We sell multirotor drones for camera and survey work under our own brand and have the hardware made under contract. We need a brushless outrunner motor that carries and drives one propeller directly.

1. Volume: 10,000 motors a year.
2. Speed constant 650 rpm/V, within 5%. Supply is 3 to 8 lithium cells, 11.1 to 33.6 V, through our sensorless three-phase controller.
3. On six cells (22.2 V) with a 15 inch propeller: 5 kg of thrust for 10 s, which takes about 1 N m, with the controller limited to 80 A. About 2 kg of thrust steadily at 30 A.
4. It takes propellers of 13 to 16 inches with a 6 mm hub bore, 8 to 15 mm thick with their washer, held by an M6 x 1 nut. They turn either way, and the hub must not slip.
5. Fast manoeuvres put up to 2 N m of bending into the propeller's mounting.
6. It bolts to a flat arm with four M4 screws on a 30 mm circle, entering 5 to 8 mm. The arm has no centre hole.
7. At most 55 mm across, apart from the leads and their covering, and 70 mm high above the arm. At most 260 g with leads.
8. Three 14 AWG silicone leads, about 500 mm long, with tinned ends. A tug on them must not reach the electrical joints.
9. Outdoor use in dry weather, -10 to 40 °C, with dust in the air. The only cooling is the propeller's wash.
10. The owner can take the rotor out for cleaning with a hex key.
11. The maker is a small-motor workshop. It can take on one new dedicated forming tool for this motor, and hand work should stay with leads, balancing and assembly.

# The design

**What one propeller asks of the motor**

A speed constant of 650 rpm/V fixes the ideal torque per ampere: 60 / (2π × 650) = 0.0147 N m. At 80 A that is 1.18 N m before losses, and the propeller wants about 1 N m. There is little to give away to saturation and drag.

Thrust pulls the rotor upward with 50 N. Manoeuvres bend the shaft with 2 N m. On eight full cells the rotor idles just under 650 × 33.6 = 21,840 rpm.

**Dividing the diameter**

Filling the allowed 55 mm at the same length would scale a motor of at least 185 g without leads by (55/48)², to 243 g. With 35 g of leads that makes 278 g, over the limit. I choose a 48 mm bell round a 41 mm stator with a 15 mm stack.

From the axis outward the build is 20.5 mm of stator, 0.3 mm of air, 1.3 mm for magnet and glue, and a 1.9 mm steel ring. The obvious alternative is 2 mm magnets in a 1.2 mm ring. At an estimated 0.91 T in the gap, half a magnet's flux gives 0.91 × 6.5 / (2 × 1.9) = 1.56 T in my ring. The thin ring would need 2.5 T beside the magnets, and still 2.0 T if the flux spread over the ring's whole 18.5 mm length, where steel saturates.

Fourteen magnets help here too. Ten that cover the same share of the circle would push the 1.9 mm ring to 2.2 T. The magnets are bought N42SH arcs, glued inside the ring. At full idle speed each 0.93 g magnet presses outward with about 104 N, onto steel and not onto its glue.

**Eight turns for 650 rpm/V**

Each of the twelve teeth is 2.6 mm wide and carries an estimated 71 µWb, which is 71 / (2.6 × 15) = 1.82 T. That is close to saturation, but a wider tooth takes room from the copper.

A phase has four teeth of eight turns. With seven pole pairs, a distribution factor of 0.966 and 0.955 for six-step drive, it gives 4 × 8 × 71 µWb × 7 × 0.966 × 0.955 = 0.0147 V s, or 651 rpm/V in delta. Seven turns would give 744 and nine 579. A star connection would need 4.6 turns, and five give 601. So the winding is delta with eight turns.

The wire is 1.1 mm copper. Seven turns lie side by side along the tooth. The eighth lies over them near the outer end, where the slot is widest.

**Ten seconds at 80 A**

A phase holds about 1.5 m of wire, or 27 mΩ, so two terminals see two thirds of that: 18 mΩ. At 80 A this makes 115 W cold. The three windings' 38 g of copper store about 15 J/K. Starting from 100 °C in the propeller's wash, at an estimated 1.5 K/W and with resistance rising as they heat, they reach about 165 °C in 10 s. I specify class 220 enamel.

The iron sees 7 × 21,840 / 60 = 2,550 Hz. Sheets of 0.2 mm have about a third of the eddy loss of 0.35 mm sheets, since it goes with thickness squared. The core is 75 sheets of 20WTG1500, a 0.2 mm silicon steel close to M270-35A. Windows in the bell and hollows in the base let the wash through.

**Propeller to bell, thrust to shaft**

Torque doesn't need to pass through the shaft. The ring drives the aluminium bell cap, and crossed V grooves 0.55 mm deep on the cap's 15.5 mm seat grip the hub. A smooth seat would rely on nut friction alone, and the nut may face a propeller that turns in its loosening sense.

The shaft is hardened stainless 420. A 9.5 mm collar on it supports the cap from below, so the nut clamps propeller, cap and collar together and loads no bearing. The thread starts 7.2 mm above the seat and runs to 62 mm. An 8 mm hub therefore still clamps, and a 15 mm hub leaves 10 mm of thread.

Below the collar the shaft narrows to 5.69 mm at a round relief. There, 2 N m gives 32 × 2,000 / (π × 5.69³) = 111 MPa. At the 4.7 mm thread relief it would be 196 MPa if the nut had worked loose and the shaft took all of it. Both sections are solid: the hole in the tip stops at 46 mm and the one at the foot at 16 mm.

**Two bearings and no shims**

Two shielded 686 bearings sit 15.5 mm apart, centre to centre, so 2 N m loads each with 129 N. A retaining ring on the shaft would need shims to take up play. Instead, a wave washer under the shaft's collar pushes the rotor up with 12 N, and 6 to 18 N covers ±0.15 mm of build error. A 1 mm brass spacer carries it on the inner ring.

A stainless collar and an M3 screw close the shaft's lower end. Thrust runs through screw, collar and lower bearing into a shoulder of the base. The screw head ends 2.5 mm above the mounting face, so the arm needs no hole.

**Leads that can be tugged**

The base is a four-armed star with an 11 mm wide tongue. Three soldered joints lie on the tongue in heat-shrink sleeves. Lacing tape ties the insulated leads down outboard of the solder, behind a barb 0.6 mm deep, so a pull ends in the base. Under the stator, each phase's long crossover, from its second coil to its third, runs close round the bearing tube in glass braid, inboard of the mounting screws.

**One die, the rest from bar, tube and wire**

The motor uses 750,000 core sheets a year, so the one new tool is a progressive die. It half-shears four pegs that lock each sheet into the next. For the lowest sheet it punches them through, so that stacks part.

A die-cast cap or base would need a second tool and still want machined seats. Both are turned and milled from 6061-T6 and anodised. The base's two bearing seats are turned in one holding, so that they line up. The flux ring is turned from S355 tube and painted, with its glued seats masked. The shaft is turned, hardened and ground. Spacer and retaining collar are parted from bar. Each phase is one unbroken wire, wound on the epoxy-coated teeth and varnished.

**Assembly and service**

Cap, ring, magnets and shaft are joined with press fits and adhesive, then balanced with epoxy putty inside the ring. Washer and spacer go on the shaft, held by grease. The bearings are pressed and bonded into the base, the wound core is glued on its tube, and the leads are tied and sleeved. The rotor drops in, and collar and screw close it from below. For cleaning, the owner unbolts the motor, removes that screw with a 2 mm key and draws the rotor out.

**Check against the brief**

- Volume: one dedicated die, as allowed; not costed. Winding 30,000 phases a year without hand work isn't shown. A machine must first prove that it can lay the 1.1 mm wire with its braid.
- Speed constant: 651 rpm/V calculated with warm magnets, and about 3% less with cold ones. The tooth flux is an estimate, so to be tested on a first stator; the magnets' width or grade would correct a miss.
- Peak thrust: 1.09 N m calculated at 80 A against about 1 N m. Hotter magnets would lower it. To be tested, and this is the thinnest margin. The calculation allows for saturation at 80 A, but this must be confirmed before the die is cut, since the remedy is a wider tooth. Six cells leave (22.2 − 80 × 0.026) × 650 = 13,080 rpm with cold copper, to be compared with the propeller's data.
- Steady thrust: 0.41 N m at 30 A, in proportion about 2 kg; to be tested.
- Propeller fit: met for 8 to 15 mm hubs. Grip is to be tested; in the loosening direction I advise a locking nut.
- Bending: 111 MPa below the collar and 196 MPa at the thread relief with a loose nut, both before notch effect. A tight nut adds tension there, and its torque isn't set yet. Fatigue at the relief roots is to be calculated with both, then tested.
- Mounting: met. An 8 mm screw stays about 1 mm from the nearest copper.
- Size: met, 48 mm over the bell, 24.5 mm from the axis to the tongue's tip, and 62 mm high.
- Mass: estimated at 220 g with leads, and about 235 g when the pieces are added up one by one. Both are under the limit; to be weighed.
- Leads: 14 AWG with tinned ends, supplied about 500 mm long and drawn trimmed at 70 mm from the axis. The pull is to be tested.
- Dust and temperature: to be tested. The bearings have shields, not seals, and above an estimated 120 °C the magnets could lose strength at 80 A. That stays open until their hottest temperature is known; if it is higher, they need a more heat-resistant grade.
- Rotor removal: met, though the screw needs fresh threadlocker when it goes back. The bonded bearings need heat to come out, which is the price of holding them in a hot aluminium tube.

One more trade-off: a downward push above the washer's force lets the rotor sink by 0.38 mm, or 0.53 mm with the full build error. The bell's plate clears the coils by 0.8 mm, so it still doesn't touch.

design.py (build123d, millimetres) builds the pieces and their assembly, and ends with product, the parts list, where each made piece names the folder of its shop programs.

FILE: design.py
"""650 KV brushless outrunner for drone propellers: 12 teeth, 14 magnets, wound in delta."""

from math import cos, radians, sin, sqrt

from build123d import *


BELL_ANGLE = -6.7  # one notch, from +x
BASE_ANGLE = 2  # the lead exit, from +x

# Stator core
STATOR_D = 41
STATOR_BORE = 16
STATOR_FLAT = 7.6  # from the axis; clocks the core on the tube
SHEET = 0.2
SHEETS = 75  # a 15 mm stack
PEGS, PEG_PCD, PEG_D, PEG_H = 4, 19, 1.2, 0.1  # half-sheared at the teeth's roots; they lock each sheet in the one below
PIT_D = PEG_D - 0.02  # the punch's size, and the peg has the die's: a press fit
STACK_Z = 13
STACK_TOP = STACK_Z + SHEETS * SHEET
TEETH = 12
TOOTH_STEP = 360 / TEETH
TOOTH_W = 2.6
TOOTH_ROOT = 10.5
SHOE_IN = 19
SHOE_W = 7.6
SHOE_RAKE = 0.1  # the shoe thins toward its tips
SHOE_TIP = 0.75  # straight part of the tip, before its 45 degree relief
SLOT_R = 0.4
COAT = 0.2  # epoxy in the slots
COAT_END = 0.3  # epoxy on the stack's ends
COAT_R = 0.25

# Winding: 8 turns round 71 uWb a tooth give 650 rpm/V with warm magnets; 18 milliohm between two joints, 26 with the leads as sold
PEAK_TORQUE = 1.09  # N m at 80 A
WIRE_D = 1.1  # the copper; its class 220 enamel fills the rest of the pitch
WIRE_PITCH = 1.15
WIRE_STEP = 1.2  # from one layer to the next, where they cross
WIRE_CLIMB = 0.4  # further out where the wire climbs from the first layer to the second
WIRE_BEND, WIRE_SWEEP, SHARP_ANGLE = 1.5, 6, 35  # radii of sharp and of gentle corners
INNER_TURNS = 7
COIL_START = 11.25  # first turn, from the axis
OUTER_PLACES = (17, 16.4)
COIL_HALF = (TOOTH_W / 2 + 0.8, TOOTH_W / 2 + 0.8 + WIRE_STEP)  # first and second layer, from the tooth's middle
COIL_CROWN = 1.95  # first layer, beyond the stack's end
PHASE_TEETH = ((0, 1), (1, -1), (6, -1), (7, 1))  # tooth and hand; three such phases give AabBCcaABbcC
PHASES = 3
LINK_TRACKS = (12.2, 14.3)  # radii at which the two links of a phase pass the tails in their way
CROSSOVER_TRACK, CROSSOVER_SPANS = 10, 6  # close round the tube, inboard of the mounting screws
CROSSOVER_Z = (STACK_Z - 5, STACK_Z - 3.3)  # each crossover starts under one phase and ends over the other
CROSSOVER_SKEW = 5  # degrees; it slopes in from its coil and away from the tip of a mounting screw
START_TRACK = 9.95  # radius at which a phase's start is led to the exit
END_TRACK = 11.55  # the same for its end
TRACK_ANGLES = (96, 72, 48)  # corners on the way round the tube
RETURN_X = 11.4  # the end that lies over the middle joint turns back to here
SLEEVING_BORE, SLEEVING_D = WIRE_D + 0.05, 1.55  # glass braid on crossovers and tails
SLEEVING_SETBACK = 2  # from the corner where the wire leaves its coil

# Flux ring and magnets
BELL_D = 48
RING_WALL = 1.9  # carries half a pole's flux at under 1.7 T
RING_BORE = BELL_D - 2 * RING_WALL
RING_Z = 11.5
RING_TOP = 30
RING_CHAMFER = 0.3
POLES = 14
AIR_GAP = 0.3
GLUE_LINE = 0.03
MAGNET_GRADE = "N42SH"
MAGNET_W = 6.5  # with the grade, it sets the flux in the teeth and the speed constant
MAGNET_H = 15
MAGNET_T = (RING_BORE - STATOR_D) / 2 - AIR_GAP  # with its glue line
MAGNET_R = 0.2
MAGNET_TOP = STACK_Z + MAGNET_H
DAB_W, DAB_T, DAB_H = 6, 1, 1  # balance compound

# Bell cap
CAP_TOP = 35
PLATE = 2.5
PLATE_Z = CAP_TOP - PLATE
SKIRT_BORE = 41.8
SPIGOT_D = RING_BORE + 0.05  # press fit, which tightens with heat
FINGER_H = 1.5  # fingers space the magnets
FINGER_Z = MAGNET_TOP - FINGER_H
POCKET_W = MAGNET_W + 0.2
HUB_D = 13
HUB_Z = 29.7
HUB_BORE = 6.5
CAP_FILLET = 1
LEAD_IN = 0.3
SPOKES = 5
ARM_W = 2.5
NOTCH_ROOT = 14.75
NOTCH_R = 1.6
NOTCH_FLANK = 18  # degrees, each side
NOTCH_DEPTH = 2.7
WINDOW_IN = 9.65
WINDOW_OUT = 20.75
WINDOW_R = 1.7
BRIGHT_CHAMFER = 0.35
SEAT_D = 15.5
SEAT_TOP = CAP_TOP + 0.8
KNURL_PITCH = 1.25
KNURL_DEPTH = 0.55
KNURL_LINES = 13

# Bearings 686 ZZ, class P5, clearance C3
BEARING_BORE, BEARING_D, BEARING_W = 6, 13, 5
INNER_RING_D, OUTER_RING_BORE = 8.2, 11
SHIELD_BORE, SHIELD_SUNK = 8.3, 0.3
BALLS, BALL_D, BALL_CIRCLE, BALL_PLAY = 8, 2, 9.8, 0.02
LOWER_BEARING_Z = 6.5
UPPER_BEARING_Z = 22

# Spacer, wave washer and retainer
SPACER_D, SPACER_BORE, SPACER_H = 10, 6.05, 1  # it rests on the inner ring alone, clear of the sunk shield
SPACER_Z = UPPER_BEARING_Z + BEARING_W
WASHER_D, WASHER_BORE, WASHER_T, WASHER_WAVES = 10.5, 6.5, 0.12, 3  # its bore clears the shaft's relief
WASHER_H = 0.5  # 0.8 free, 40 N/mm: it lifts the rotor with 12 N, as the thrust does, and with 6 to 18 N over the stack's +-0.15
WASHER_Z = SPACER_Z + SPACER_H
RETAINER_D = 8.5
RETAINER_FLOOR = 1.5
RETAINER_CUP, RETAINER_CUP_DEPTH = 6.1, 0.8  # in both faces, so that it fits either way up
RETAINER_H = RETAINER_FLOOR + 2 * RETAINER_CUP_DEPTH
RETAINER_Z = LOWER_BEARING_Z - RETAINER_H
RETAINER_HOLE = 3.2
EDGE_BREAK = 0.15
SCREW_D, SCREW_PITCH, SCREW_L = 3, 0.5, 8  # ISO 7380
SCREW_HEAD_D, SCREW_HEAD_H, SCREW_KEY = 5.7, 1.65, 2

# Shaft
SHAFT_Z = LOWER_BEARING_Z - RETAINER_CUP_DEPTH
SHAFT_TOP = 62
JOURNAL_D = BEARING_BORE - 0.01  # g6, so that the rotor draws out
COLLAR_D = 9.5  # bears the propeller nut's pull under the hub
COLLAR_Z = WASHER_Z + WASHER_H
PRESS_D = HUB_BORE + 0.02  # a ground land, which centres the cap
PRESS_KNURL_TOP = HUB_Z + 3  # below the land a straight knurl holds the nut's torque, hot or cold; drawn plain
PRESS_TOP = CAP_TOP + 0.2  # below the roots of the seat's pyramids
REGISTER_D = 5.98  # centres a propeller hub with the standard 6 mm bore
PROP_THREAD, PROP_PITCH = 6, 1  # M6 x 1 for the propeller nut
THREAD_Z = 43
THREAD_RELIEF_D, THREAD_RELIEF_W = 4.7, 2
RELIEF_R, RELIEF_DEPTH = 0.5, 0.15  # round-bottomed, since the propeller bends the shaft at them; the depth at the collar
TIP_CHAMFER = 0.8
TIP_HOLE = 2.3
TIP_HOLE_DEPTH = 15  # blind: the shaft is solid through thread relief, hub and upper bearing
DRILL_POINT = 0.3  # of the drill's diameter, at 118 degrees
TIP_CENTRE_D = 2.7  # 60 degree centre
TAP_DEPTH = 8
TAP_DRILL_DEPTH = 10

# Base
BASE_H = 5.5
MOUNT_PCD, MOUNT_THREAD, MOUNT_PITCH, MOUNT_HOLES = 30, 4, 0.7, 4  # 4 x M4 on a 30 mm circle, the drone arm's pattern; screws enter 5 to 8, and stay 1 short of the copper
BOSS_R = 4
WAIST = 11  # from the axis to the hollow between two arms
SHOULDER_D = 17.6
TUBE_D = STATOR_BORE - 0.08  # glue line
TUBE_FLAT = STATOR_FLAT - 0.05
TUBE_TOP = STACK_TOP
TUBE_BORE = 11.5
BEARING_SEAT = BEARING_D - 0.015  # N7, held to +-0.005; retaining compound keeps the rings fast when the tube is hot
SEAT_ENTRY = BEARING_D + 0.4  # the lower bearing drops through this to its seat
BASE_BREAK = 0.2
TONGUE_W, TONGUE_END, TONGUE_R, TONGUE_TIP_R = 11, 24.5, 3.5, 1.6  # all three joints lie on its flat, and the leads are tied to it
TONGUE_Z, TONGUE_TOP, TONGUE_BREAK = 1.2, 3.7, 0.3
NECK_END = 23.3  # up to here there is room under the tongue for sleeve and tie
BARB_Z = 0.6  # the tongue's tip is deeper than its neck, so that the tie can't slip off

# Leads: 14 AWG silicone wire
LEAD_D, LEAD_CORE_D = 3.4, 1.9
LEAD_END = 70  # as trimmed for a controller beside the motor; about 500 as sold
LEAD_TINNED = 4
JOINT_X, JOINT_L = 14.2, 6.4
JOINT_LAP = 6  # the two wire ends lie on the lead's stripped core for this length
JOINT_REACH = (JOINT_L + JOINT_LAP) / 2  # of wires and core into the solder, each from its end
JOINT_WIRE_Y, JOINT_WIRE_Z, JOINT_CORE_Z = 0.8, 0.7, -0.57  # wire ends and core touch; from the joint's middle
LEAD_X = JOINT_X + JOINT_L  # the leads' insulation begins
JOINT_SLEEVE_D, JOINT_SLEEVE_X, JOINT_SLEEVE_END = 3.9, 12.7, 29.5  # their outer ends make the step in the lead sleeve
LEAD_Z = TONGUE_TOP + JOINT_SLEEVE_D / 2
TAIL_Z = LEAD_Z + JOINT_WIRE_Z  # the sleeved tails lie on the base's arms
SLEEVE_WALL = 0.45
SLEEVE_CORNER, SLEEVE_TONGUE_R = 0.45, 0.25  # inside corners: a share of a lead's size, and a radius under the tongue
SLEEVE_X, SLEEVE_END = 18.5, 46
SLEEVE_SECTIONS = 56
SLEEVE_STEP = 1.2  # length of the step behind the joint sleeves
SLEEVE_NECK = 35  # by here the leads have closed up
SLEEVE_VALLEY = 0.15  # it sinks in between the leads
SLEEVE_SWAY, SLEEVE_SWAY_END = -1.95, 50  # the leads' slight curve
TIE_X, TIE_W, TIE_T = LEAD_X + 0.3, 1.5, 0.4  # on the insulation, so that a pull ends before the solder


def polar(radius, angle, z=0):
    return Vector(radius * cos(radians(angle)), radius * sin(radians(angle)), z)


def turned(point, angle):
    return Vector(point).rotate(Axis.Z, angle)


def half_section(points):
    """The half section (radius, z) of a turned piece."""
    with BuildSketch(Plane.XZ) as section:
        Polygon(*points, align=None)
    return section.sketch


def ring(outer_d, bore, height):
    with BuildPart() as part:
        with BuildSketch():
            Circle(outer_d / 2)
            Circle(bore / 2, mode=Mode.SUBTRACT)
        extrude(amount=height)
    return part.part


# ---------------------------------------------------------------- rotor


def notch_outline():
    """One notch, open toward +x."""
    centre = Vector(NOTCH_ROOT + NOTCH_R, 0)
    heel = centre + polar(NOTCH_R, 90 + NOTCH_FLANK)
    mouth = heel + polar(BELL_D / 4, NOTCH_FLANK)
    with BuildSketch() as notch:
        with BuildLine():
            ThreePointArc(heel, (NOTCH_ROOT, 0), (heel.X, -heel.Y))
            Polyline((heel.X, -heel.Y), (mouth.X, -mouth.Y), mouth, heel)
        make_face()
    return notch.sketch


def window_outline():
    """The window that follows the notch on +x; its sides are parallel to the notches' flanks."""
    side = Vector(NOTCH_ROOT + NOTCH_R, 0) + polar(NOTCH_R + ARM_W, 90 + NOTCH_FLANK)
    near, far = (turned(side + polar(run, NOTCH_FLANK), -180 / SPOKES) for run in (-BELL_D / 4, BELL_D / 4))
    with BuildSketch() as window:
        Polygon(near, far, (far.X, -far.Y), (near.X, -near.Y), align=None)
        Circle(WINDOW_OUT, mode=Mode.INTERSECT)
        Circle(WINDOW_IN, mode=Mode.SUBTRACT)
        fillet(window.vertices(), WINDOW_R)
    return window.sketch.rotate(Axis.Z, 180 / SPOKES)


def make_bell_cap():
    section = half_section([
        (HUB_BORE / 2, HUB_Z + LEAD_IN), (HUB_BORE / 2 + LEAD_IN, HUB_Z), (HUB_D / 2, HUB_Z), (HUB_D / 2, PLATE_Z),
        (SKIRT_BORE / 2, PLATE_Z), (SKIRT_BORE / 2, FINGER_Z), (SPIGOT_D / 2 - LEAD_IN, FINGER_Z),
        (SPIGOT_D / 2, FINGER_Z + 2 * LEAD_IN), (SPIGOT_D / 2, RING_TOP), (BELL_D / 2, RING_TOP), (BELL_D / 2, CAP_TOP),
        (SEAT_D / 2, CAP_TOP), (SEAT_D / 2, SEAT_TOP), (HUB_BORE / 2, SEAT_TOP)])
    window, notch = window_outline(), notch_outline()
    with BuildPart() as cap:
        revolve(section, Axis.Z)
        under_plate = cap.edges().filter_by(GeomType.CIRCLE).filter_by_position(Axis.Z, PLATE_Z, PLATE_Z)
        fillet(under_plate.sort_by(SortBy.RADIUS)[0], CAP_FILLET)
        # Cooling windows and rim notches
        with BuildSketch(Plane.XY.offset(CAP_TOP)):
            with PolarLocations(0, SPOKES):
                add(window)
                add(notch)
        extrude(amount=-NOTCH_DEPTH, mode=Mode.SUBTRACT)
        top = cap.edges().filter_by_position(Axis.Z, CAP_TOP, CAP_TOP)
        chamfer([edge for edge in top if Vector((edge @ 0.5).X, (edge @ 0.5).Y).length > (SEAT_D / 2 + WINDOW_IN) / 2], BRIGHT_CHAMFER)
        # Pockets for the magnets' ends leave the fingers
        with BuildSketch(Plane.XY.offset(FINGER_Z)):
            with PolarLocations((SKIRT_BORE + SPIGOT_D) / 4, POLES):
                Rectangle(SPIGOT_D - SKIRT_BORE, POCKET_W)
        extrude(amount=FINGER_H, mode=Mode.SUBTRACT)
        # Crossed V grooves leave the pyramids that grip the propeller
        for plane in (Plane.XZ, Plane.YZ):
            with BuildSketch(plane):
                with Locations((0, SEAT_TOP)), GridLocations(KNURL_PITCH, 0, KNURL_LINES, 1):
                    RegularPolygon(KNURL_DEPTH, 4)
            extrude(amount=SEAT_D, both=True, mode=Mode.SUBTRACT)
    return cap.part


def make_flux_ring():
    with BuildPart() as flux_ring:
        with BuildSketch(Plane.XY.offset(RING_Z)):
            Circle(BELL_D / 2)
            Circle(RING_BORE / 2, mode=Mode.SUBTRACT)
        extrude(amount=RING_TOP - RING_Z)
        circles = flux_ring.edges().filter_by(GeomType.CIRCLE).group_by(SortBy.RADIUS)
        chamfer([*circles[0], circles[1].sort_by(Axis.Z)[0]], RING_CHAMFER)
    return flux_ring.part


def ring_segment(outer_r, inner_r, width, corner):
    """A parallel-sided piece of a ring, on +x."""
    with BuildSketch() as segment:
        Circle(outer_r)
        Circle(inner_r, mode=Mode.SUBTRACT)
        Rectangle(BELL_D, width, align=(Align.MIN, Align.CENTER), mode=Mode.INTERSECT)
        fillet(segment.vertices(), corner)
    return segment.sketch


def make_magnet():
    segment = ring_segment(RING_BORE / 2 - GLUE_LINE, STATOR_D / 2 + AIR_GAP, MAGNET_W, MAGNET_R)
    with BuildPart() as magnet:
        extrude(segment, amount=MAGNET_H, dir=(0, 0, 1))
    return magnet.part


def make_balance_compound():
    segment = ring_segment(RING_BORE / 2, RING_BORE / 2 - DAB_T, DAB_W, DAB_T / 3)
    with BuildPart() as dab:
        extrude(segment, amount=DAB_H, dir=(0, 0, 1))
    return dab.part


def make_shaft():
    journal, press, register, thread = JOURNAL_D / 2, PRESS_D / 2, REGISTER_D / 2, PROP_THREAD / 2
    relief_z = THREAD_Z - THREAD_RELIEF_W / 2
    section = half_section([
        (0, SHAFT_Z), (journal - LEAD_IN, SHAFT_Z), (journal, SHAFT_Z + LEAD_IN),
        (journal, COLLAR_Z), (COLLAR_D / 2, COLLAR_Z), (COLLAR_D / 2, HUB_Z), (press, HUB_Z),
        (press, PRESS_TOP - 2 * LEAD_IN), (register, PRESS_TOP), (register, relief_z),
        (thread, relief_z), (thread, SHAFT_TOP - TIP_CHAMFER), (thread - TIP_CHAMFER, SHAFT_TOP), (0, SHAFT_TOP)])
    with BuildPart() as shaft:
        revolve(section, Axis.Z)
        # Round reliefs on each side of the collar and under the thread
        with BuildSketch(Plane.XZ):
            with Locations((journal - RELIEF_DEPTH + RELIEF_R, COLLAR_Z - RELIEF_R), (press - RELIEF_DEPTH + RELIEF_R, HUB_Z + RELIEF_R)):
                Circle(RELIEF_R)
            with Locations((THREAD_RELIEF_D / 2, relief_z)):
                RectangleRounded(thread, THREAD_RELIEF_W, RELIEF_R, align=(Align.MIN, Align.CENTER))
        revolve(axis=Axis.Z, mode=Mode.SUBTRACT)
        with Locations((0, 0, SHAFT_TOP)):
            CounterSinkHole(TIP_HOLE / 2, TIP_CENTRE_D / 2, TIP_HOLE_DEPTH, 60)
        with Locations((0, 0, SHAFT_TOP - TIP_HOLE_DEPTH)):
            Cone(0, TIP_HOLE / 2, DRILL_POINT * TIP_HOLE, align=(Align.CENTER, Align.CENTER, Align.MAX), mode=Mode.SUBTRACT)
        # M3 for the retaining screw
        with Locations(Plane((0, 0, SHAFT_Z), z_dir=(0, 0, -1))):
            CounterBoreHole((SCREW_D - SCREW_PITCH) / 2, SCREW_D / 2, TAP_DEPTH, TAP_DRILL_DEPTH)
    return shaft.part


def make_spacer():
    return ring(SPACER_D, SPACER_BORE, SPACER_H)


def washer_edge(radius):
    wave = (WASHER_H - WASHER_T) / 2
    return Edge.make_spline([polar(radius, angle, wave + wave * cos(radians(WASHER_WAVES * angle))) for angle in range(0, 360, 10)], periodic=True)


def make_wave_washer():
    """At its working height."""
    underside = Face.make_surface_from_curves(washer_edge(WASHER_BORE / 2), washer_edge(WASHER_D / 2))
    with BuildPart() as washer:
        extrude(underside, amount=WASHER_T, dir=(0, 0, 1))
    return washer.part


def make_retaining_collar():
    with BuildPart() as collar:
        with BuildSketch():
            Circle(RETAINER_D / 2)
        extrude(amount=RETAINER_H)
        chamfer(collar.edges().filter_by(GeomType.CIRCLE), EDGE_BREAK)
        with Locations(Plane.XY.offset(RETAINER_H), Plane((0, 0, 0), z_dir=(0, 0, -1))):
            CounterBoreHole(RETAINER_HOLE / 2, RETAINER_CUP / 2, RETAINER_CUP_DEPTH)
    return collar.part


def make_retaining_screw():
    rim = SCREW_HEAD_H / 6
    with BuildPart() as screw:
        with BuildSketch(Plane.XZ):
            with BuildLine():
                Polyline((SCREW_KEY * 0.65, SCREW_HEAD_H), (0, SCREW_HEAD_H), (0, -SCREW_L), (SCREW_D / 2 - LEAD_IN, -SCREW_L),
                         (SCREW_D / 2, LEAD_IN - SCREW_L), (SCREW_D / 2, 0), (SCREW_HEAD_D / 2, 0), (SCREW_HEAD_D / 2, rim))
                RadiusArc((SCREW_HEAD_D / 2, rim), (SCREW_KEY * 0.65, SCREW_HEAD_H), -SCREW_D)
            make_face()
        revolve(axis=Axis.Z)
        with BuildSketch(Plane.XY.offset(SCREW_HEAD_H)):
            RegularPolygon(SCREW_KEY / 2, 6, major_radius=False)
        extrude(amount=-SCREW_KEY / 2, mode=Mode.SUBTRACT)
    return screw.part


def make_bearing_inner_ring():
    with BuildPart() as inner:
        add(ring(INNER_RING_D, BEARING_BORE, BEARING_W))
        with Locations((0, 0, BEARING_W / 2)):
            Torus(BALL_CIRCLE / 2, BALL_D / 2 + BALL_PLAY, mode=Mode.SUBTRACT)
    return inner.part


def make_bearing_outer_ring():
    """Shields, cage and balls are drawn as one with the ring"""
    with BuildPart() as outer:
        add(ring(BEARING_D, OUTER_RING_BORE, BEARING_W))
        with Locations((0, 0, SHIELD_SUNK)):
            add(ring(OUTER_RING_BORE, SHIELD_BORE, BEARING_W - 2 * SHIELD_SUNK))
        with Locations((0, 0, BEARING_W / 2)), PolarLocations(BALL_CIRCLE / 2, BALLS):
            Sphere(BALL_D / 2)
    return outer.part


# ---------------------------------------------------------------- stator


def slot_corners():
    """The corners of the slot on +x, anticlockwise; its mouth reaches past the stator's rim."""
    tip = Vector(SHOE_IN + SHOE_RAKE + SHOE_TIP, SHOE_W / 2)
    flank = [(TOOTH_ROOT, TOOTH_W / 2), (SHOE_IN, TOOTH_W / 2), (SHOE_IN + SHOE_RAKE, SHOE_W / 2), tip, tip + polar(2 * SHOE_TIP, -45)]
    lower = [turned(corner, -TOOTH_STEP / 2) for corner in flank]
    lower.append(lower[-1] + Vector(2 * SHOE_TIP, 0))
    return lower + [Vector(corner.X, -corner.Y) for corner in reversed(lower)]


def core_outline(coat=0):
    """Yoke, teeth and shoes, with that much coating in the slots."""
    with BuildSketch() as slot:
        Polygon(*slot_corners(), align=None)
        fillet(slot.vertices(), SLOT_R)
        if coat:
            offset(amount=-coat)
    with BuildSketch() as core:
        Circle(STATOR_D / 2)
        with PolarLocations(0, TEETH):
            add(slot.sketch, mode=Mode.SUBTRACT)
    return core.sketch


def peg_places():
    return [polar(PEG_PCD / 2, (peg + 0.5) * 360 / PEGS) for peg in range(PEGS)]


def lamination_sheet(pit_depth, peg_height):
    core = core_outline()
    with BuildSketch() as bore:
        Circle(STATOR_BORE / 2)
        with Locations((STATOR_FLAT, 0)):
            Rectangle(STATOR_BORE, STATOR_BORE, align=(Align.MIN, Align.CENTER), mode=Mode.SUBTRACT)
    with BuildPart() as lamination:
        with BuildSketch():
            add(core)
            add(bore.sketch, mode=Mode.SUBTRACT)
        extrude(amount=SHEET)
        with Locations((0, 0, SHEET)), Locations(*peg_places()):
            Hole(PIT_D / 2, pit_depth)
        if peg_height:
            with BuildSketch():
                with Locations(*peg_places()):
                    Circle(PEG_D / 2)
            extrude(amount=-peg_height)
    return lamination.part


def make_lamination():
    return lamination_sheet(PEG_H, PEG_H)


def make_end_lamination():
    """The lowest sheet is pierced and has no pegs, so that one stack parts from the next under the die."""
    return lamination_sheet(SHEET, 0)


def make_core_insulation():
    """Epoxy powder fused on the stack; the tooth faces, the bore and the seat round it are masked."""
    coated, bare = core_outline(COAT), core_outline()
    with BuildPart() as insulation:
        with BuildSketch(Plane.XY.offset(STACK_Z - COAT_END)):
            add(coated)
        extrude(amount=STACK_TOP - STACK_Z + 2 * COAT_END)
        ends = insulation.edges().group_by(Axis.Z)
        fillet(ends[0] + ends[-1], COAT_R)
        with BuildSketch(Plane.XY.offset(STACK_Z)):
            add(bare)
        extrude(amount=STACK_TOP - STACK_Z, mode=Mode.SUBTRACT)
        Hole(SHOULDER_D / 2 + COAT, 2 * STACK_TOP)
    return insulation.part


def wire_level(layer):
    """Height of the wire under the stack: 0 and 1 the coils' layers, 1 the links too."""
    return STACK_Z - COIL_CROWN - layer * WIRE_STEP


def at_height(point, z):
    return Vector(point.X, point.Y, z)


def coil_legs(tooth, hand):
    """The place and layer of each straight run through the slots, in winding order: up one side, down the other."""
    places = [(COIL_START + leg // 2 * WIRE_PITCH, 0) for leg in range(2 * INNER_TURNS)]
    places += [(x, 1) for x in OUTER_PLACES]
    return [(turned((x, (1 if leg % 2 else -1) * hand * COIL_HALF[layer]), (tooth + 0.5) * TOOTH_STEP), layer) for leg, (x, layer) in enumerate(places)]


def bearing_of(point):
    return Vector(1, 0).get_signed_angle(point, Vector(0, 0, 1))


def phase_coils(phase):
    return [coil_legs(tooth + phase * TEETH // PHASES, hand) for tooth, hand in PHASE_TEETH]


def lead_out(leg, side, track, offset_y):
    """From a coil's tail round the tube to the solder joint on that side (-1, 0 or 1)."""
    y = side * JOINT_SLEEVE_D + offset_y
    end = Vector(JOINT_X + JOINT_REACH, y, TAIL_Z)
    if side:
        round_tube = [polar(track, side * angle, TAIL_Z) for angle in TRACK_ANGLES]
        return [at_height(leg, TAIL_Z), *round_tube, Vector(sqrt(track**2 - y**2), y, TAIL_Z), end]
    if leg.X < JOINT_SLEEVE_X:
        return [at_height(leg, wire_level(0)), Vector(leg.X, y, TAIL_Z), end]
    return [at_height(leg, wire_level(1)), Vector(RETURN_X, y, wire_level(1)), Vector(RETURN_X, y, TAIL_Z), end]


def tails(phase):
    """The corners of a phase's start and of its end, each from coil to joint. Delta: each start meets another phase's end."""
    coils, start_side, end_side = phase_coils(phase), (0, 1, -1)[phase], (-1, 0, 1)[phase]
    return (lead_out(coils[0][0][0], start_side, START_TRACK, -(start_side or -1) * JOINT_WIRE_Y),
            lead_out(coils[-1][-1][0], end_side, END_TRACK, (end_side or -1) * JOINT_WIRE_Y))


def crossover(phase):
    """From the second coil in to the tube, half way round it, and out to the third coil."""
    coils, (low, high) = phase_coils(phase), CROSSOVER_Z
    start, end = coils[1][-1][0], coils[2][0][0]
    first = bearing_of(start) - CROSSOVER_SKEW
    step = (bearing_of(end) - first) % 360 / CROSSOVER_SPANS
    round_tube = [polar(CROSSOVER_TRACK, first + span * step, low if span < CROSSOVER_SPANS / 2 else high) for span in range(CROSSOVER_SPANS)]
    return [at_height(start, high), *round_tube, at_height(end, high)]


def bend_radii(corners):
    return [WIRE_BEND if (b - a).get_angle(c - b) > SHARP_ANGLE else WIRE_SWEEP for a, b, c in zip(corners, corners[1:], corners[2:])]


def winding_path(phase):
    """The middle line of one phase's wire, as lines and arcs in order: joint, four coils, joint."""
    coils, (start_tail, end_tail) = phase_coils(phase), tails(phase)
    starts, ends = [coil[0][0] for coil in coils], [coil[-1][0] for coil in coils]
    runs = [
        start_tail[::-1],
        [at_height(point, wire_level(1)) for point in (ends[0], ends[0].normalized() * LINK_TRACKS[0], starts[1])],
        crossover(phase),
        [at_height(point, wire_level(1)) for point in (ends[2], starts[2].normalized() * LINK_TRACKS[1], starts[3])],
    ]
    with BuildLine() as path:
        corners = []
        for coil, run in zip(coils, runs):
            corners += run
            for leg, ((here, from_layer), (there, layer)) in enumerate(zip(coil, coil[1:])):
                # Along the slot, then half a circle over the stack's top or under its bottom
                radius, over_top = (there - here).length / 2, leg % 2 == 0
                crown = STACK_TOP + STACK_Z - wire_level(layer) if over_top else wire_level(layer) - (layer - from_layer) * WIRE_CLIMB
                z = crown - radius if over_top else crown + radius
                corners.append(at_height(here, z))
                if leg == 0:
                    FilletPolyline(*corners, radius=bend_radii(corners))
                else:
                    Line(*corners)
                ThreePointArc(at_height(here, z), at_height((here + there) / 2, crown), at_height(there, z))
                corners = [at_height(there, z)]
        corners += end_tail
        FilletPolyline(*corners, radius=bend_radii(corners))
    return path.wire()


def phase_winding(phase):
    path = winding_path(phase)
    with BuildPart() as winding:
        with BuildSketch(Plane(path @ 0, z_dir=path % 0)):
            Circle(WIRE_D / 2)
        sweep(path=path)
    return winding.part


def make_winding_a():
    return phase_winding(0)


def make_winding_b():
    return phase_winding(2)


def make_winding_c():
    return phase_winding(1)


def sleeving(corners):
    """Glass braid on that run of wire."""
    with BuildLine() as line:
        FilletPolyline(*corners, radius=bend_radii(corners))
    path = line.wire()
    with BuildPart() as sleeve:
        with BuildSketch(Plane(path @ 0, z_dir=path % 0)):
            Circle(SLEEVING_D / 2)
            Circle(SLEEVING_BORE / 2, mode=Mode.SUBTRACT)
        sweep(path=path)
    return sleeve.part


def make_crossover_sleeve():
    start, *round_tube, end = crossover(0)
    first, last = (corner + (toward - corner).normalized() * SLEEVING_SETBACK for corner, toward in ((start, round_tube[0]), (end, round_tube[-1])))
    return sleeving([first, *round_tube, last])


def tail_sleeve(tail):
    """From under the coil to the joint sleeve's mouth."""
    return sleeving([tail[0] + Vector(0, 0, SLEEVING_SETBACK), *tail[:-1], Vector(JOINT_SLEEVE_X, tail[-1].Y, TAIL_Z)])


def make_end_sleeve_a():
    return tail_sleeve(tails(0)[1])


def make_start_sleeve_b():
    return tail_sleeve(tails(2)[0])


def make_end_sleeve_b():
    return tail_sleeve(tails(2)[1])


def make_start_sleeve_c():
    return tail_sleeve(tails(1)[0])


# ---------------------------------------------------------------- base and leads


def flank_radius():
    """Radius of the hollow between two arms: it touches both bosses and passes WAIST from the axis."""
    boss = polar(MOUNT_PCD / 2, 180 / MOUNT_HOLES) - Vector(WAIST, 0)
    return (boss.length**2 - BOSS_R**2) / (2 * (boss.X + BOSS_R))


def star_outline():
    centre, boss = Vector(WAIST + flank_radius(), 0), polar(MOUNT_PCD / 2, 180 / MOUNT_HOLES)
    touch = boss + (centre - boss).normalized() * BOSS_R
    mirrored, step = Vector(touch.X, -touch.Y), 360 / MOUNT_HOLES
    with BuildSketch() as star:
        with BuildLine():
            for angle in (arm * step for arm in range(MOUNT_HOLES)):
                ThreePointArc(turned(mirrored, angle), polar(WAIST, angle), turned(touch, angle))
                ThreePointArc(turned(touch, angle), polar(MOUNT_PCD / 2 + BOSS_R, angle + step / 2), turned(mirrored, angle + step))
        make_face()
    return star.sketch


def root_centre():
    """Centre of the blend between the tongue's side and the boss next to it; the tongue's neck begins at its x."""
    boss, y = polar(MOUNT_PCD / 2, 180 / MOUNT_HOLES), TONGUE_W / 2 + TONGUE_R
    return Vector(boss.X + sqrt((BOSS_R + TONGUE_R) ** 2 - (boss.Y - y) ** 2), y)


def root_outline():
    """The web between two arms that carries the tongue."""
    boss, centre = polar(MOUNT_PCD / 2, 180 / MOUNT_HOLES), root_centre()
    touch, neck = boss + (centre - boss).normalized() * BOSS_R, Vector(centre.X, TONGUE_W / 2)
    with BuildSketch() as root:
        with BuildLine():
            Polyline((boss.X, 0), boss, touch)
            RadiusArc(touch, neck, -TONGUE_R)
            Line(neck, (neck.X, 0))
            mirror(about=Plane.XZ)
        make_face()
    return root.sketch


def tongue_outline():
    with BuildSketch() as tongue:
        Rectangle(TONGUE_END, TONGUE_W, align=(Align.MIN, Align.CENTER))
        fillet(tongue.vertices().group_by(Axis.X)[-1], TONGUE_TIP_R)
    return tongue.sketch


def make_base():
    star, root, tongue, neck_x = star_outline(), root_outline(), tongue_outline(), root_centre().X
    entry, seat, shoulder = SEAT_ENTRY / 2, BEARING_SEAT / 2, TUBE_BORE / 2
    bore = half_section([
        (0, 0), (entry + LEAD_IN, 0), (entry, LEAD_IN), (entry, LOWER_BEARING_Z - 3 * LEAD_IN), (seat, LOWER_BEARING_Z - LEAD_IN),
        (seat, LOWER_BEARING_Z + BEARING_W), (shoulder, LOWER_BEARING_Z + BEARING_W),
        (shoulder, UPPER_BEARING_Z), (seat, UPPER_BEARING_Z), (seat, TUBE_TOP - LEAD_IN), (seat + LEAD_IN, TUBE_TOP), (0, TUBE_TOP)])
    with BuildPart() as base:
        for outline, height, edge_break in ((tongue, TONGUE_TOP, TONGUE_BREAK), (star, BASE_H, BASE_BREAK)):
            with BuildSketch():
                add(outline)
            extrude(amount=height)
            chamfer(base.edges().group_by(Axis.Z)[-1], edge_break)
        with BuildSketch():
            add(root)
        extrude(amount=TONGUE_TOP)
        chamfer(base.edges().group_by(Axis.Z)[0], BASE_BREAK)
        # The tongue's neck and barb
        for start, end, depth in ((neck_x, NECK_END, TONGUE_Z), (NECK_END, TONGUE_END, BARB_Z)):
            with BuildSketch():
                with Locations(((start + end) / 2, 0)):
                    Rectangle(end - start, TONGUE_W + 2)
            extrude(amount=depth, mode=Mode.SUBTRACT)
        # Bearing tube, with the stator's shoulder and flat
        with BuildSketch():
            Circle(SHOULDER_D / 2)
        extrude(amount=STACK_Z)
        with BuildSketch():
            Circle(TUBE_D / 2)
        extrude(amount=TUBE_TOP)
        chamfer(base.edges().group_by(Axis.Z)[-1], LEAD_IN)
        with BuildSketch(Plane.XY.offset(STACK_Z)):
            with Locations((TUBE_FLAT, 0)):
                Rectangle(TUBE_D, TUBE_D, align=(Align.MIN, Align.CENTER))
        extrude(amount=TUBE_TOP, mode=Mode.SUBTRACT)
        revolve(bore, Axis.Z, mode=Mode.SUBTRACT)
        with PolarLocations(MOUNT_PCD / 2, MOUNT_HOLES, 180 / MOUNT_HOLES):
            Hole(MOUNT_THREAD / 2, BASE_H)
    return base.part


def make_solder_joint():
    """A lap splice along x: solder round two wire ends that lie on the lead's stripped core."""
    with BuildPart() as joint:
        with BuildSketch(Plane.YZ):
            Circle(LEAD_D / 2)
        extrude(amount=JOINT_L)
        with BuildSketch(Plane.YZ):
            with Locations((JOINT_WIRE_Y, JOINT_WIRE_Z), (-JOINT_WIRE_Y, JOINT_WIRE_Z)):
                Circle(WIRE_D / 2 + GLUE_LINE)
        extrude(amount=JOINT_REACH + GLUE_LINE, mode=Mode.SUBTRACT)
        with BuildSketch(Plane.YZ.offset(JOINT_L)):
            with Locations((0, JOINT_CORE_Z)):
                Circle(LEAD_CORE_D / 2 + GLUE_LINE)
        extrude(amount=-JOINT_REACH, mode=Mode.SUBTRACT)
    return joint.part


def ease(x, start, end):
    share = min(max((x - start) / (end - start), 0), 1)
    return share * share * (3 - 2 * share)


def bundle(x):
    """The middle y of the three leads at x, their pitch, and the size of each, with its joint sleeve as far as that goes."""
    pitch, size = (JOINT_SLEEVE_D + (LEAD_D + GLUE_LINE - JOINT_SLEEVE_D) * ease(x, JOINT_SLEEVE_END, end) for end in (SLEEVE_NECK, JOINT_SLEEVE_END + SLEEVE_STEP))
    return SLEEVE_SWAY * ease(x, LEAD_X, SLEEVE_SWAY_END), pitch, size


def stations(start, end, count):
    return [start + index * (end - start) / (count - 1) for index in range(count)]


def make_joint_sleeve():
    """Heat-shrink tube, straight over the solder and then along the lead's curve."""
    with BuildPart() as sleeve:
        for diameter, mode in ((JOINT_SLEEVE_D, Mode.ADD), (LEAD_D, Mode.SUBTRACT)):
            with BuildSketch(Plane.YZ.offset(JOINT_SLEEVE_X)):
                Circle(diameter / 2)
            extrude(amount=LEAD_X - JOINT_SLEEVE_X, mode=mode)
            for x in stations(LEAD_X, JOINT_SLEEVE_END, 5):
                with BuildSketch(Plane.YZ.offset(x)):
                    with Locations((bundle(x)[0], 0)):
                        Circle(diameter / 2)
            loft(mode=mode)
    return sleeve.part


def sleeve_section(x, wall):
    """The room that tongue, joints, tie and leads take at x, and that much wall round it."""
    y, pitch, size = bundle(x)
    free = ease(x, TONGUE_END, SLEEVE_NECK)  # 0 on the tongue, 1 on the leads alone
    bulge = TIE_T * (ease(x, SLEEVE_X, TIE_X) - ease(x, TIE_X + TIE_W, JOINT_SLEEVE_END))
    barb = ease(x, TIE_X + TIE_W, NECK_END)
    half, high = pitch + size / 2 + bulge + wall, LEAD_Z + size / 2 + bulge + wall
    low = (TONGUE_Z - bulge) * (1 - barb) + BARB_Z * barb + (LEAD_Z - size / 2 - BARB_Z) * free - wall
    upper_r, lower_r = (radius + bulge + wall for radius in (SLEEVE_CORNER * size, SLEEVE_TONGUE_R * (1 - free) + SLEEVE_CORNER * size * free))
    with BuildSketch(Plane.YZ.offset(x)) as section:
        with BuildLine():
            # Top and underside: a ridge on each lead, a valley between two
            for z, radius, way in ((high, upper_r, 1), (low, lower_r, -1)):
                ridges = [(y + place * (half - radius) / 2, z - way * SLEEVE_VALLEY * free * (place % 2)) for place in range(-2, 3)]
                Spline(*ridges, tangents=((1, 0), (1, 0)))
                for side, end in ((-1, ridges[0]), (1, ridges[-1])):
                    RadiusArc(end, (y + side * half, z - way * radius), side * way * radius)
            for side in (-1, 1):
                Line((y + side * half, low + lower_r), (y + side * half, high - upper_r))
        make_face()
    return section.sketch


def make_lead_sleeve():
    """Heat-shrink tube as it lies on tongue, joints, tie and leads."""
    outside, inside = ([sleeve_section(x, wall) for x in stations(SLEEVE_X, SLEEVE_END, SLEEVE_SECTIONS)] for wall in (SLEEVE_WALL, 0))
    with BuildPart() as sleeve:
        loft(outside)
        loft(inside, mode=Mode.SUBTRACT)
    return sleeve.part


def make_lead_tie():
    """Turns of lacing tape that draw the insulated leads down on the tongue's neck, drawn as one band without the knot"""
    outside, inside = (sleeve_section(TIE_X, wall) for wall in (0, -TIE_T))
    with BuildPart() as tie:
        extrude(outside, amount=TIE_W)
        extrude(inside, amount=TIE_W, mode=Mode.SUBTRACT)
    return tie.part


def lead_route(side):
    """One lead, from its solder joint through the sleeve to the end of its insulation: points with their directions."""
    def at(x):
        y, pitch, _ = bundle(x)
        return turned((x, y + side * pitch, LEAD_Z), BASE_ANGLE)

    route = [(at(x), (at(x + 0.1) - at(x)).normalized()) for x in (LEAD_X, JOINT_SLEEVE_END, SLEEVE_NECK, SLEEVE_END)]
    return route + [(Vector(LEAD_END, at(SLEEVE_END).Y, LEAD_Z), Vector(1, 0, 0))]

if __name__ == "__main__":
    fixed, bell = Rot(0, 0, BASE_ANGLE), Rot(0, 0, BELL_ANGLE)
    lamination, magnet = make_lamination(), make_magnet()
    inner_ring, outer_ring = make_bearing_inner_ring(), make_bearing_outer_ring()
    solder_joint, joint_sleeve, crossover_sleeve = make_solder_joint(), make_joint_sleeve(), make_crossover_sleeve()
    bearing_heights, sides = (LOWER_BEARING_Z, UPPER_BEARING_Z), (0, 1, -1)
    poles = [bell * Rot(0, 0, pole * 360 / POLES) * Pos(0, 0, STACK_Z) for pole in range(POLES)]
    assembly = Compound(children=[
        fixed * make_base(),  # Base-1
        *[Pos(0, 0, z) * outer_ring for z in bearing_heights],  # Bearing outer ring
        fixed * Pos(0, 0, STACK_Z) * make_end_lamination(),  # End lamination-1
        *[fixed * Pos(0, 0, STACK_Z + sheet * SHEET) * lamination for sheet in range(1, SHEETS)],  # Lamination
        fixed * make_core_insulation(),  # Core insulation-1
        fixed * make_winding_a(),  # Winding A-1
        fixed * make_winding_b(),  # Winding B-1
        fixed * make_winding_c(),  # Winding C-1
        *[fixed * Rot(0, 0, -phase * 360 / PHASES) * crossover_sleeve for phase in range(PHASES)],  # Crossover sleeve
        fixed * make_end_sleeve_a(),  # End sleeve A-1
        fixed * make_start_sleeve_b(),  # Start sleeve B-1
        fixed * make_end_sleeve_b(),  # End sleeve B-1
        fixed * make_start_sleeve_c(),  # Start sleeve C-1
        *[fixed * Pos(JOINT_X, side * JOINT_SLEEVE_D, LEAD_Z) * solder_joint for side in sides],  # Solder joint
        *[fixed * Pos(0, side * JOINT_SLEEVE_D, LEAD_Z) * joint_sleeve for side in sides],  # Joint sleeve
        fixed * make_lead_sleeve(),  # Lead sleeve-1
        fixed * make_lead_tie(),  # Lead tie-1
        bell * make_bell_cap(),  # Bell cap-1
        bell * make_flux_ring(),  # Flux ring-1
        *[place * magnet for place in poles[0::2]],  # North magnet
        *[place * magnet for place in poles[1::2]],  # South magnet
        bell * Rot(0, 0, 180) * Pos(0, 0, STACK_Z - DAB_H) * make_balance_compound(),  # Balance compound-1
        bell * make_shaft(),  # Shaft-1
        Pos(0, 0, WASHER_Z) * make_wave_washer(),  # Wave washer-1
        Pos(0, 0, SPACER_Z) * make_spacer(),  # Spacer-1
        *[Pos(0, 0, z) * inner_ring for z in bearing_heights],  # Bearing inner ring
        Pos(0, 0, RETAINER_Z) * make_retaining_collar(),  # Retaining collar-1
        Pos(0, 0, RETAINER_Z + RETAINER_CUP_DEPTH) * Rot(180, 0, 0) * make_retaining_screw(),  # Retaining screw-1
    ])

    up, down, out = [0, 0, 1], [0, 0, -1], list(polar(1, BASE_ANGLE))
    laminations = ["End lamination-1", *[f"Lamination-{n}" for n in range(1, SHEETS)]]
    magnets = [f"{pole} magnet-{n + 1}" for pole in ("North", "South") for n in range(POLES // 2)]
    arc_magnet = f"arc magnet {MAGNET_GRADE} {MAGNET_H} x {MAGNET_W} x {MAGNET_T:.1f}"
    windings = ["Winding A-1", "Winding B-1", "Winding C-1"]
    delta = {1: ("Winding A-1", "Winding C-1"), 2: ("Winding C-1", "Winding B-1"), 3: ("Winding B-1", "Winding A-1")}  # joint: start, end
    tail_sleeves = {"End sleeve A": "Winding A-1", "Start sleeve B": "Winding B-1", "End sleeve B": "Winding B-1", "Start sleeve C": "Winding C-1"}
    sleeved = {**{f"Crossover sleeve-{n + 1}": winding for n, winding in enumerate(windings)}, **{f"{name}-1": winding for name, winding in tail_sleeves.items()}}
    routes = [lead_route(side) for side in sides]
    product = {
        "name": "X4115 650 KV brushless outrunner drone motor",
        "yearly": 10000,
        "pieces": {
            "Base": {"folder": "base", "material": "aluminium 6061-T6", "finish": "black anodised"},
            "Bell cap": {"folder": "bell_cap", "material": "aluminium 6061-T6", "finish": "black anodised"},
            "Flux ring": {"folder": "flux_ring", "material": "structural steel S355", "finish": "black paint"},
            "Shaft": {"folder": "shaft", "material": "stainless steel 420", "finish": "stainless steel"},
            "Spacer": {"folder": "spacer", "material": "brass C360", "finish": "brass"},
            "Retaining collar": {"folder": "retaining_collar", "material": "stainless steel 303", "finish": "stainless steel"},
            "Lamination": {"folder": "lamination", "material": "electrical steel M270-35A", "finish": "steel"},
            "End lamination": {"folder": "end_lamination", "material": "electrical steel M270-35A", "finish": "steel"},
            "Winding A": {"folder": "winding_a", "material": "copper", "finish": "#923114 varnish", "flexible": True},
            "Winding B": {"folder": "winding_b", "material": "copper", "finish": "#923114 varnish", "flexible": True},
            "Winding C": {"folder": "winding_c", "material": "copper", "finish": "#923114 varnish", "flexible": True},
            "North magnet": {"bought": f"{arc_magnet}, north pole inside", "material": "neodymium", "finish": "nickel", "grams": 0.93},
            "South magnet": {"bought": f"{arc_magnet}, south pole inside", "material": "neodymium", "finish": "nickel", "grams": 0.93},
            "Bearing outer ring": {"bought": "BEARING 686", "grams": 1.9},
            "Bearing inner ring": {"bought": "BEARING 686", "grams": 0.8},
            "Wave washer": {"bought": "wave spring washer 6.5 x 10.5 x 0.12, for 6 mm shaft, 12 N", "material": "spring steel", "finish": "bright steel", "grams": 0.05, "flexible": True},
            "Retaining screw": {"bought": "ISO7380 M3x8"},
            "Core insulation": {"bought": "epoxy resin coating powder, class H, fused on the stack", "material": "epoxy resin", "finish": "#284c18 plastic", "grams": 1.8},
            "Balance compound": {"bought": "epoxy resin balancing putty", "material": "epoxy resin", "finish": "blue plastic", "grams": 0.02},
            "Solder joint": {"bought": "solder Sn99Cu1", "material": "tin", "finish": "tin", "grams": 0.2},
            **{name: {"bought": "silicone-coated glass braid sleeving 1.2 mm, 200 C", "material": "silicone", "finish": "#141416 rubber", "grams": 0.04, "flexible": True}
               for name in ("Crossover sleeve", *tail_sleeves)},
            "Joint sleeve": {"bought": "heat-shrink tube 4.8 mm, 2:1", "material": "polyolefin", "finish": "#141416 rubber", "grams": 0.07, "flexible": True},
            "Lead sleeve": {"bought": "heat-shrink tube 14 mm, 2:1", "material": "polyolefin", "finish": "#3c3c40 rubber", "grams": 0.35, "flexible": True},
            "Lead tie": {"bought": "braided polyester lacing tape 1.5 mm", "material": "polyester", "finish": "#141416 plastic", "grams": 0.03, "flexible": True},
        },
        "bodies": {
            "stator": ["Base-1"],
            "rotor": ["Bell cap-1", "Flux ring-1", *magnets, "Balance compound-1", "Shaft-1", "Spacer-1", "Bearing inner ring-1",
                      "Bearing inner ring-2", "Wave washer-1", "Retaining collar-1", "Retaining screw-1"],
        },
        "joins": [
            *[[f"Bearing outer ring-{n}", "Base-1", how] for n in (1, 2) for how in ("press", "glue")],  # with retaining compound
            *[[lower, upper, "press"] for lower, upper in zip(laminations, laminations[1:])],  # pegs in pits
            *[[sheet, "Base-1", "glue"] for sheet in laminations],
            *[["Core insulation-1", sheet, "glue"] for sheet in (laminations[0], laminations[-1])],  # fused on every sheet's edge
            *[[winding, "Core insulation-1", "glue"] for winding in windings],  # the wound core is dipped in varnish and baked
            *[[sleeve, winding, "glue"] for sleeve, winding in sleeved.items()],  # by the same varnish
            *[[f"Solder joint-{n}", winding, "solder"] for n, pair in delta.items() for winding in pair],
            *[[f"Joint sleeve-{n}", f"Solder joint-{n}", "press"] for n in delta],  # shrunk on by heat
            ["Lead tie-1", "Base-1", "tie"],
            ["Lead sleeve-1", "Lead tie-1", "press"],  # shrunk on by heat
            *[[steel, "Bell cap-1", how] for steel in ("Flux ring-1", "Shaft-1") for how in ("press", "glue")],  # with retaining compound
            ["Retaining screw-1", "Shaft-1", "glue"],  # threadlocker, medium strength
            *[[pole, "Flux ring-1", "glue"] for pole in magnets],
            ["Balance compound-1", "Flux ring-1", "glue"],
        ],
        "joints": [{"name": "spin", "type": "hinge", "on": "stator", "moves": "rotor", "at": [0, 0, STACK_Z], "axis": up}],
        # 30 A steady and 80 A peak, with the iron's saturation; 21,700 rpm idle on eight full cells. Calculated, not measured.
        "drives": [{"joint": "spin", "by": ["Winding A-1", "North magnet-1"], "rated": 0.41, "peak": PEAK_TORQUE, "speed": 130000, "brake": False}],
        # The payload is the peak thrust, for 10 s: it pulls upward and takes about 1 N m on a 15 inch propeller. Steady thrust is about 2 kg.
        "tools": [{"on": "Bell cap-1", "at": [0, 0, SEAT_TOP], "payload_kg": 5}],
        # Supply: one rail, three-phase from an external sensorless controller (100 A) on 3 to 8 cells, 11.1 to 33.6 V; 30 A steady, 80 A for 10 s.
        # The controller's current limit is set to 80 A, and the drone carries the pack's protection.
        # In the propeller's wash (an estimated 1.5 K/W) 10 s at 80 A take the copper from 100 to about 165 C; its enamel bears 220.
        # Lead 1 reaches solder joint 1 (start of A, end of C), lead 2 joint 2 (start of C, end of B), lead 3 joint 3 (start of B, end of A).
        # The motor has no brake, encoder, sensor, fan or stop button: the controller reads the idle phase, and disarming it cuts the drive.
        "cables": [
            *[{"d": LEAD_D, "finish": "#141416 rubber", "through": [["stator", list(point), list(way)] for point, way in route]} for route in routes],
            # The stripped and tinned core: under the wire ends in the joint, and at the lead's free end
            *[{"d": LEAD_CORE_D, "finish": "tin", "through": [["stator", list(point + way * run + Vector(0, 0, drop)), list(way)] for run in runs]}
              for route in routes for (point, way), runs, drop in ((route[0], (-JOINT_REACH, 0), JOINT_CORE_Z), (route[-1], (0, LEAD_TINNED), 0))],
        ],
        "order": [
            # The die's last station presses each blank on the one before, so that the core leaves it as one stack
            {"group": "stack", "steps": [{"put": [laminations[0]]}, *[{"put": [sheet], "from": up, "travel": 5} for sheet in laminations[1:]]]},
            {"group": "wound core", "steps": [
                {"put": ["@stack"]},
                {"put": ["Core insulation-1"], "in_place": "poured"},  # sprayed on as powder and fused
                *[{"put": [winding], "in_place": "wound"} for winding in windings],
                *[{"put": [sleeve], "in_place": "threaded"} for sleeve in sleeved],  # slipped on the wire as it is laid
                {"put": [f"Solder joint-{n}" for n in delta], "from": out, "travel": 10},  # melted in place round wires and lead
                *[{"put": [f"Joint sleeve-{n}"], "from": out, "travel": 20} for n in delta],
            ]},
            {"group": "bell", "steps": [
                {"put": ["Bell cap-1"]},
                {"put": ["Flux ring-1"], "from": down, "travel": 10},
                {"put": magnets, "from": down, "travel": 20},
                {"put": ["Shaft-1"], "from": down, "travel": 55},
                {"put": ["Balance compound-1"], "in_place": "poured"},  # dabbed on where the balancing machine says
                {"put": ["Wave washer-1"], "from": down, "travel": 25},
                {"put": ["Spacer-1"], "from": down, "travel": 25},  # a film of grease keeps it, and the washer behind it, on the journal
            ]},
            {"put": ["Base-1"]},
            {"put": ["Bearing outer ring-1", "Bearing inner ring-1"], "from": down, "travel": 15},
            {"put": ["Bearing outer ring-2", "Bearing inner ring-2"], "from": up, "travel": 10},
            {"put": ["@wound core"], "from": up, "travel": 30},
            {"put": ["Lead tie-1"], "in_place": "tied"},
            {"put": ["Lead sleeve-1"], "in_place": "threaded"},  # slid along the leads while it is still 14 wide, and shrunk in place
            {"put": ["@bell"], "from": up, "travel": 35},
            {"put": ["Retaining collar-1"], "from": down, "travel": 10},
            {"put": ["Retaining screw-1"], "from": down, "travel": 15},
        ],
        "show": [
            {"move": {"spin": 180}, "seconds": 1.5},
            {"move": {"spin": 1620}, "seconds": 3, "steady": True},
            {"move": {"spin": 1800}, "seconds": 1.5},
        ],
        "stands": False,
        "mounted": ["Base-1"],
        "part_of": "multirotor drone",
        "spec": {
            "grams": 220,
            "size": [None, BELL_D, SHAFT_TOP],
            "volts": 22.2,
            "watts": 670,  # steady; 1,780 at peak
            "mates": [["Base-1", f"PCD {MOUNT_PCD}"], ["Shaft-1", f"M{PROP_THREAD}"]],
            "loads": [{"on": "Shaft-1", "newtons": 50, "way": up, "at": [0, 0, THREAD_Z]}, {"joint": "spin", "newton_metres": PEAK_TORQUE}],
        },
    }
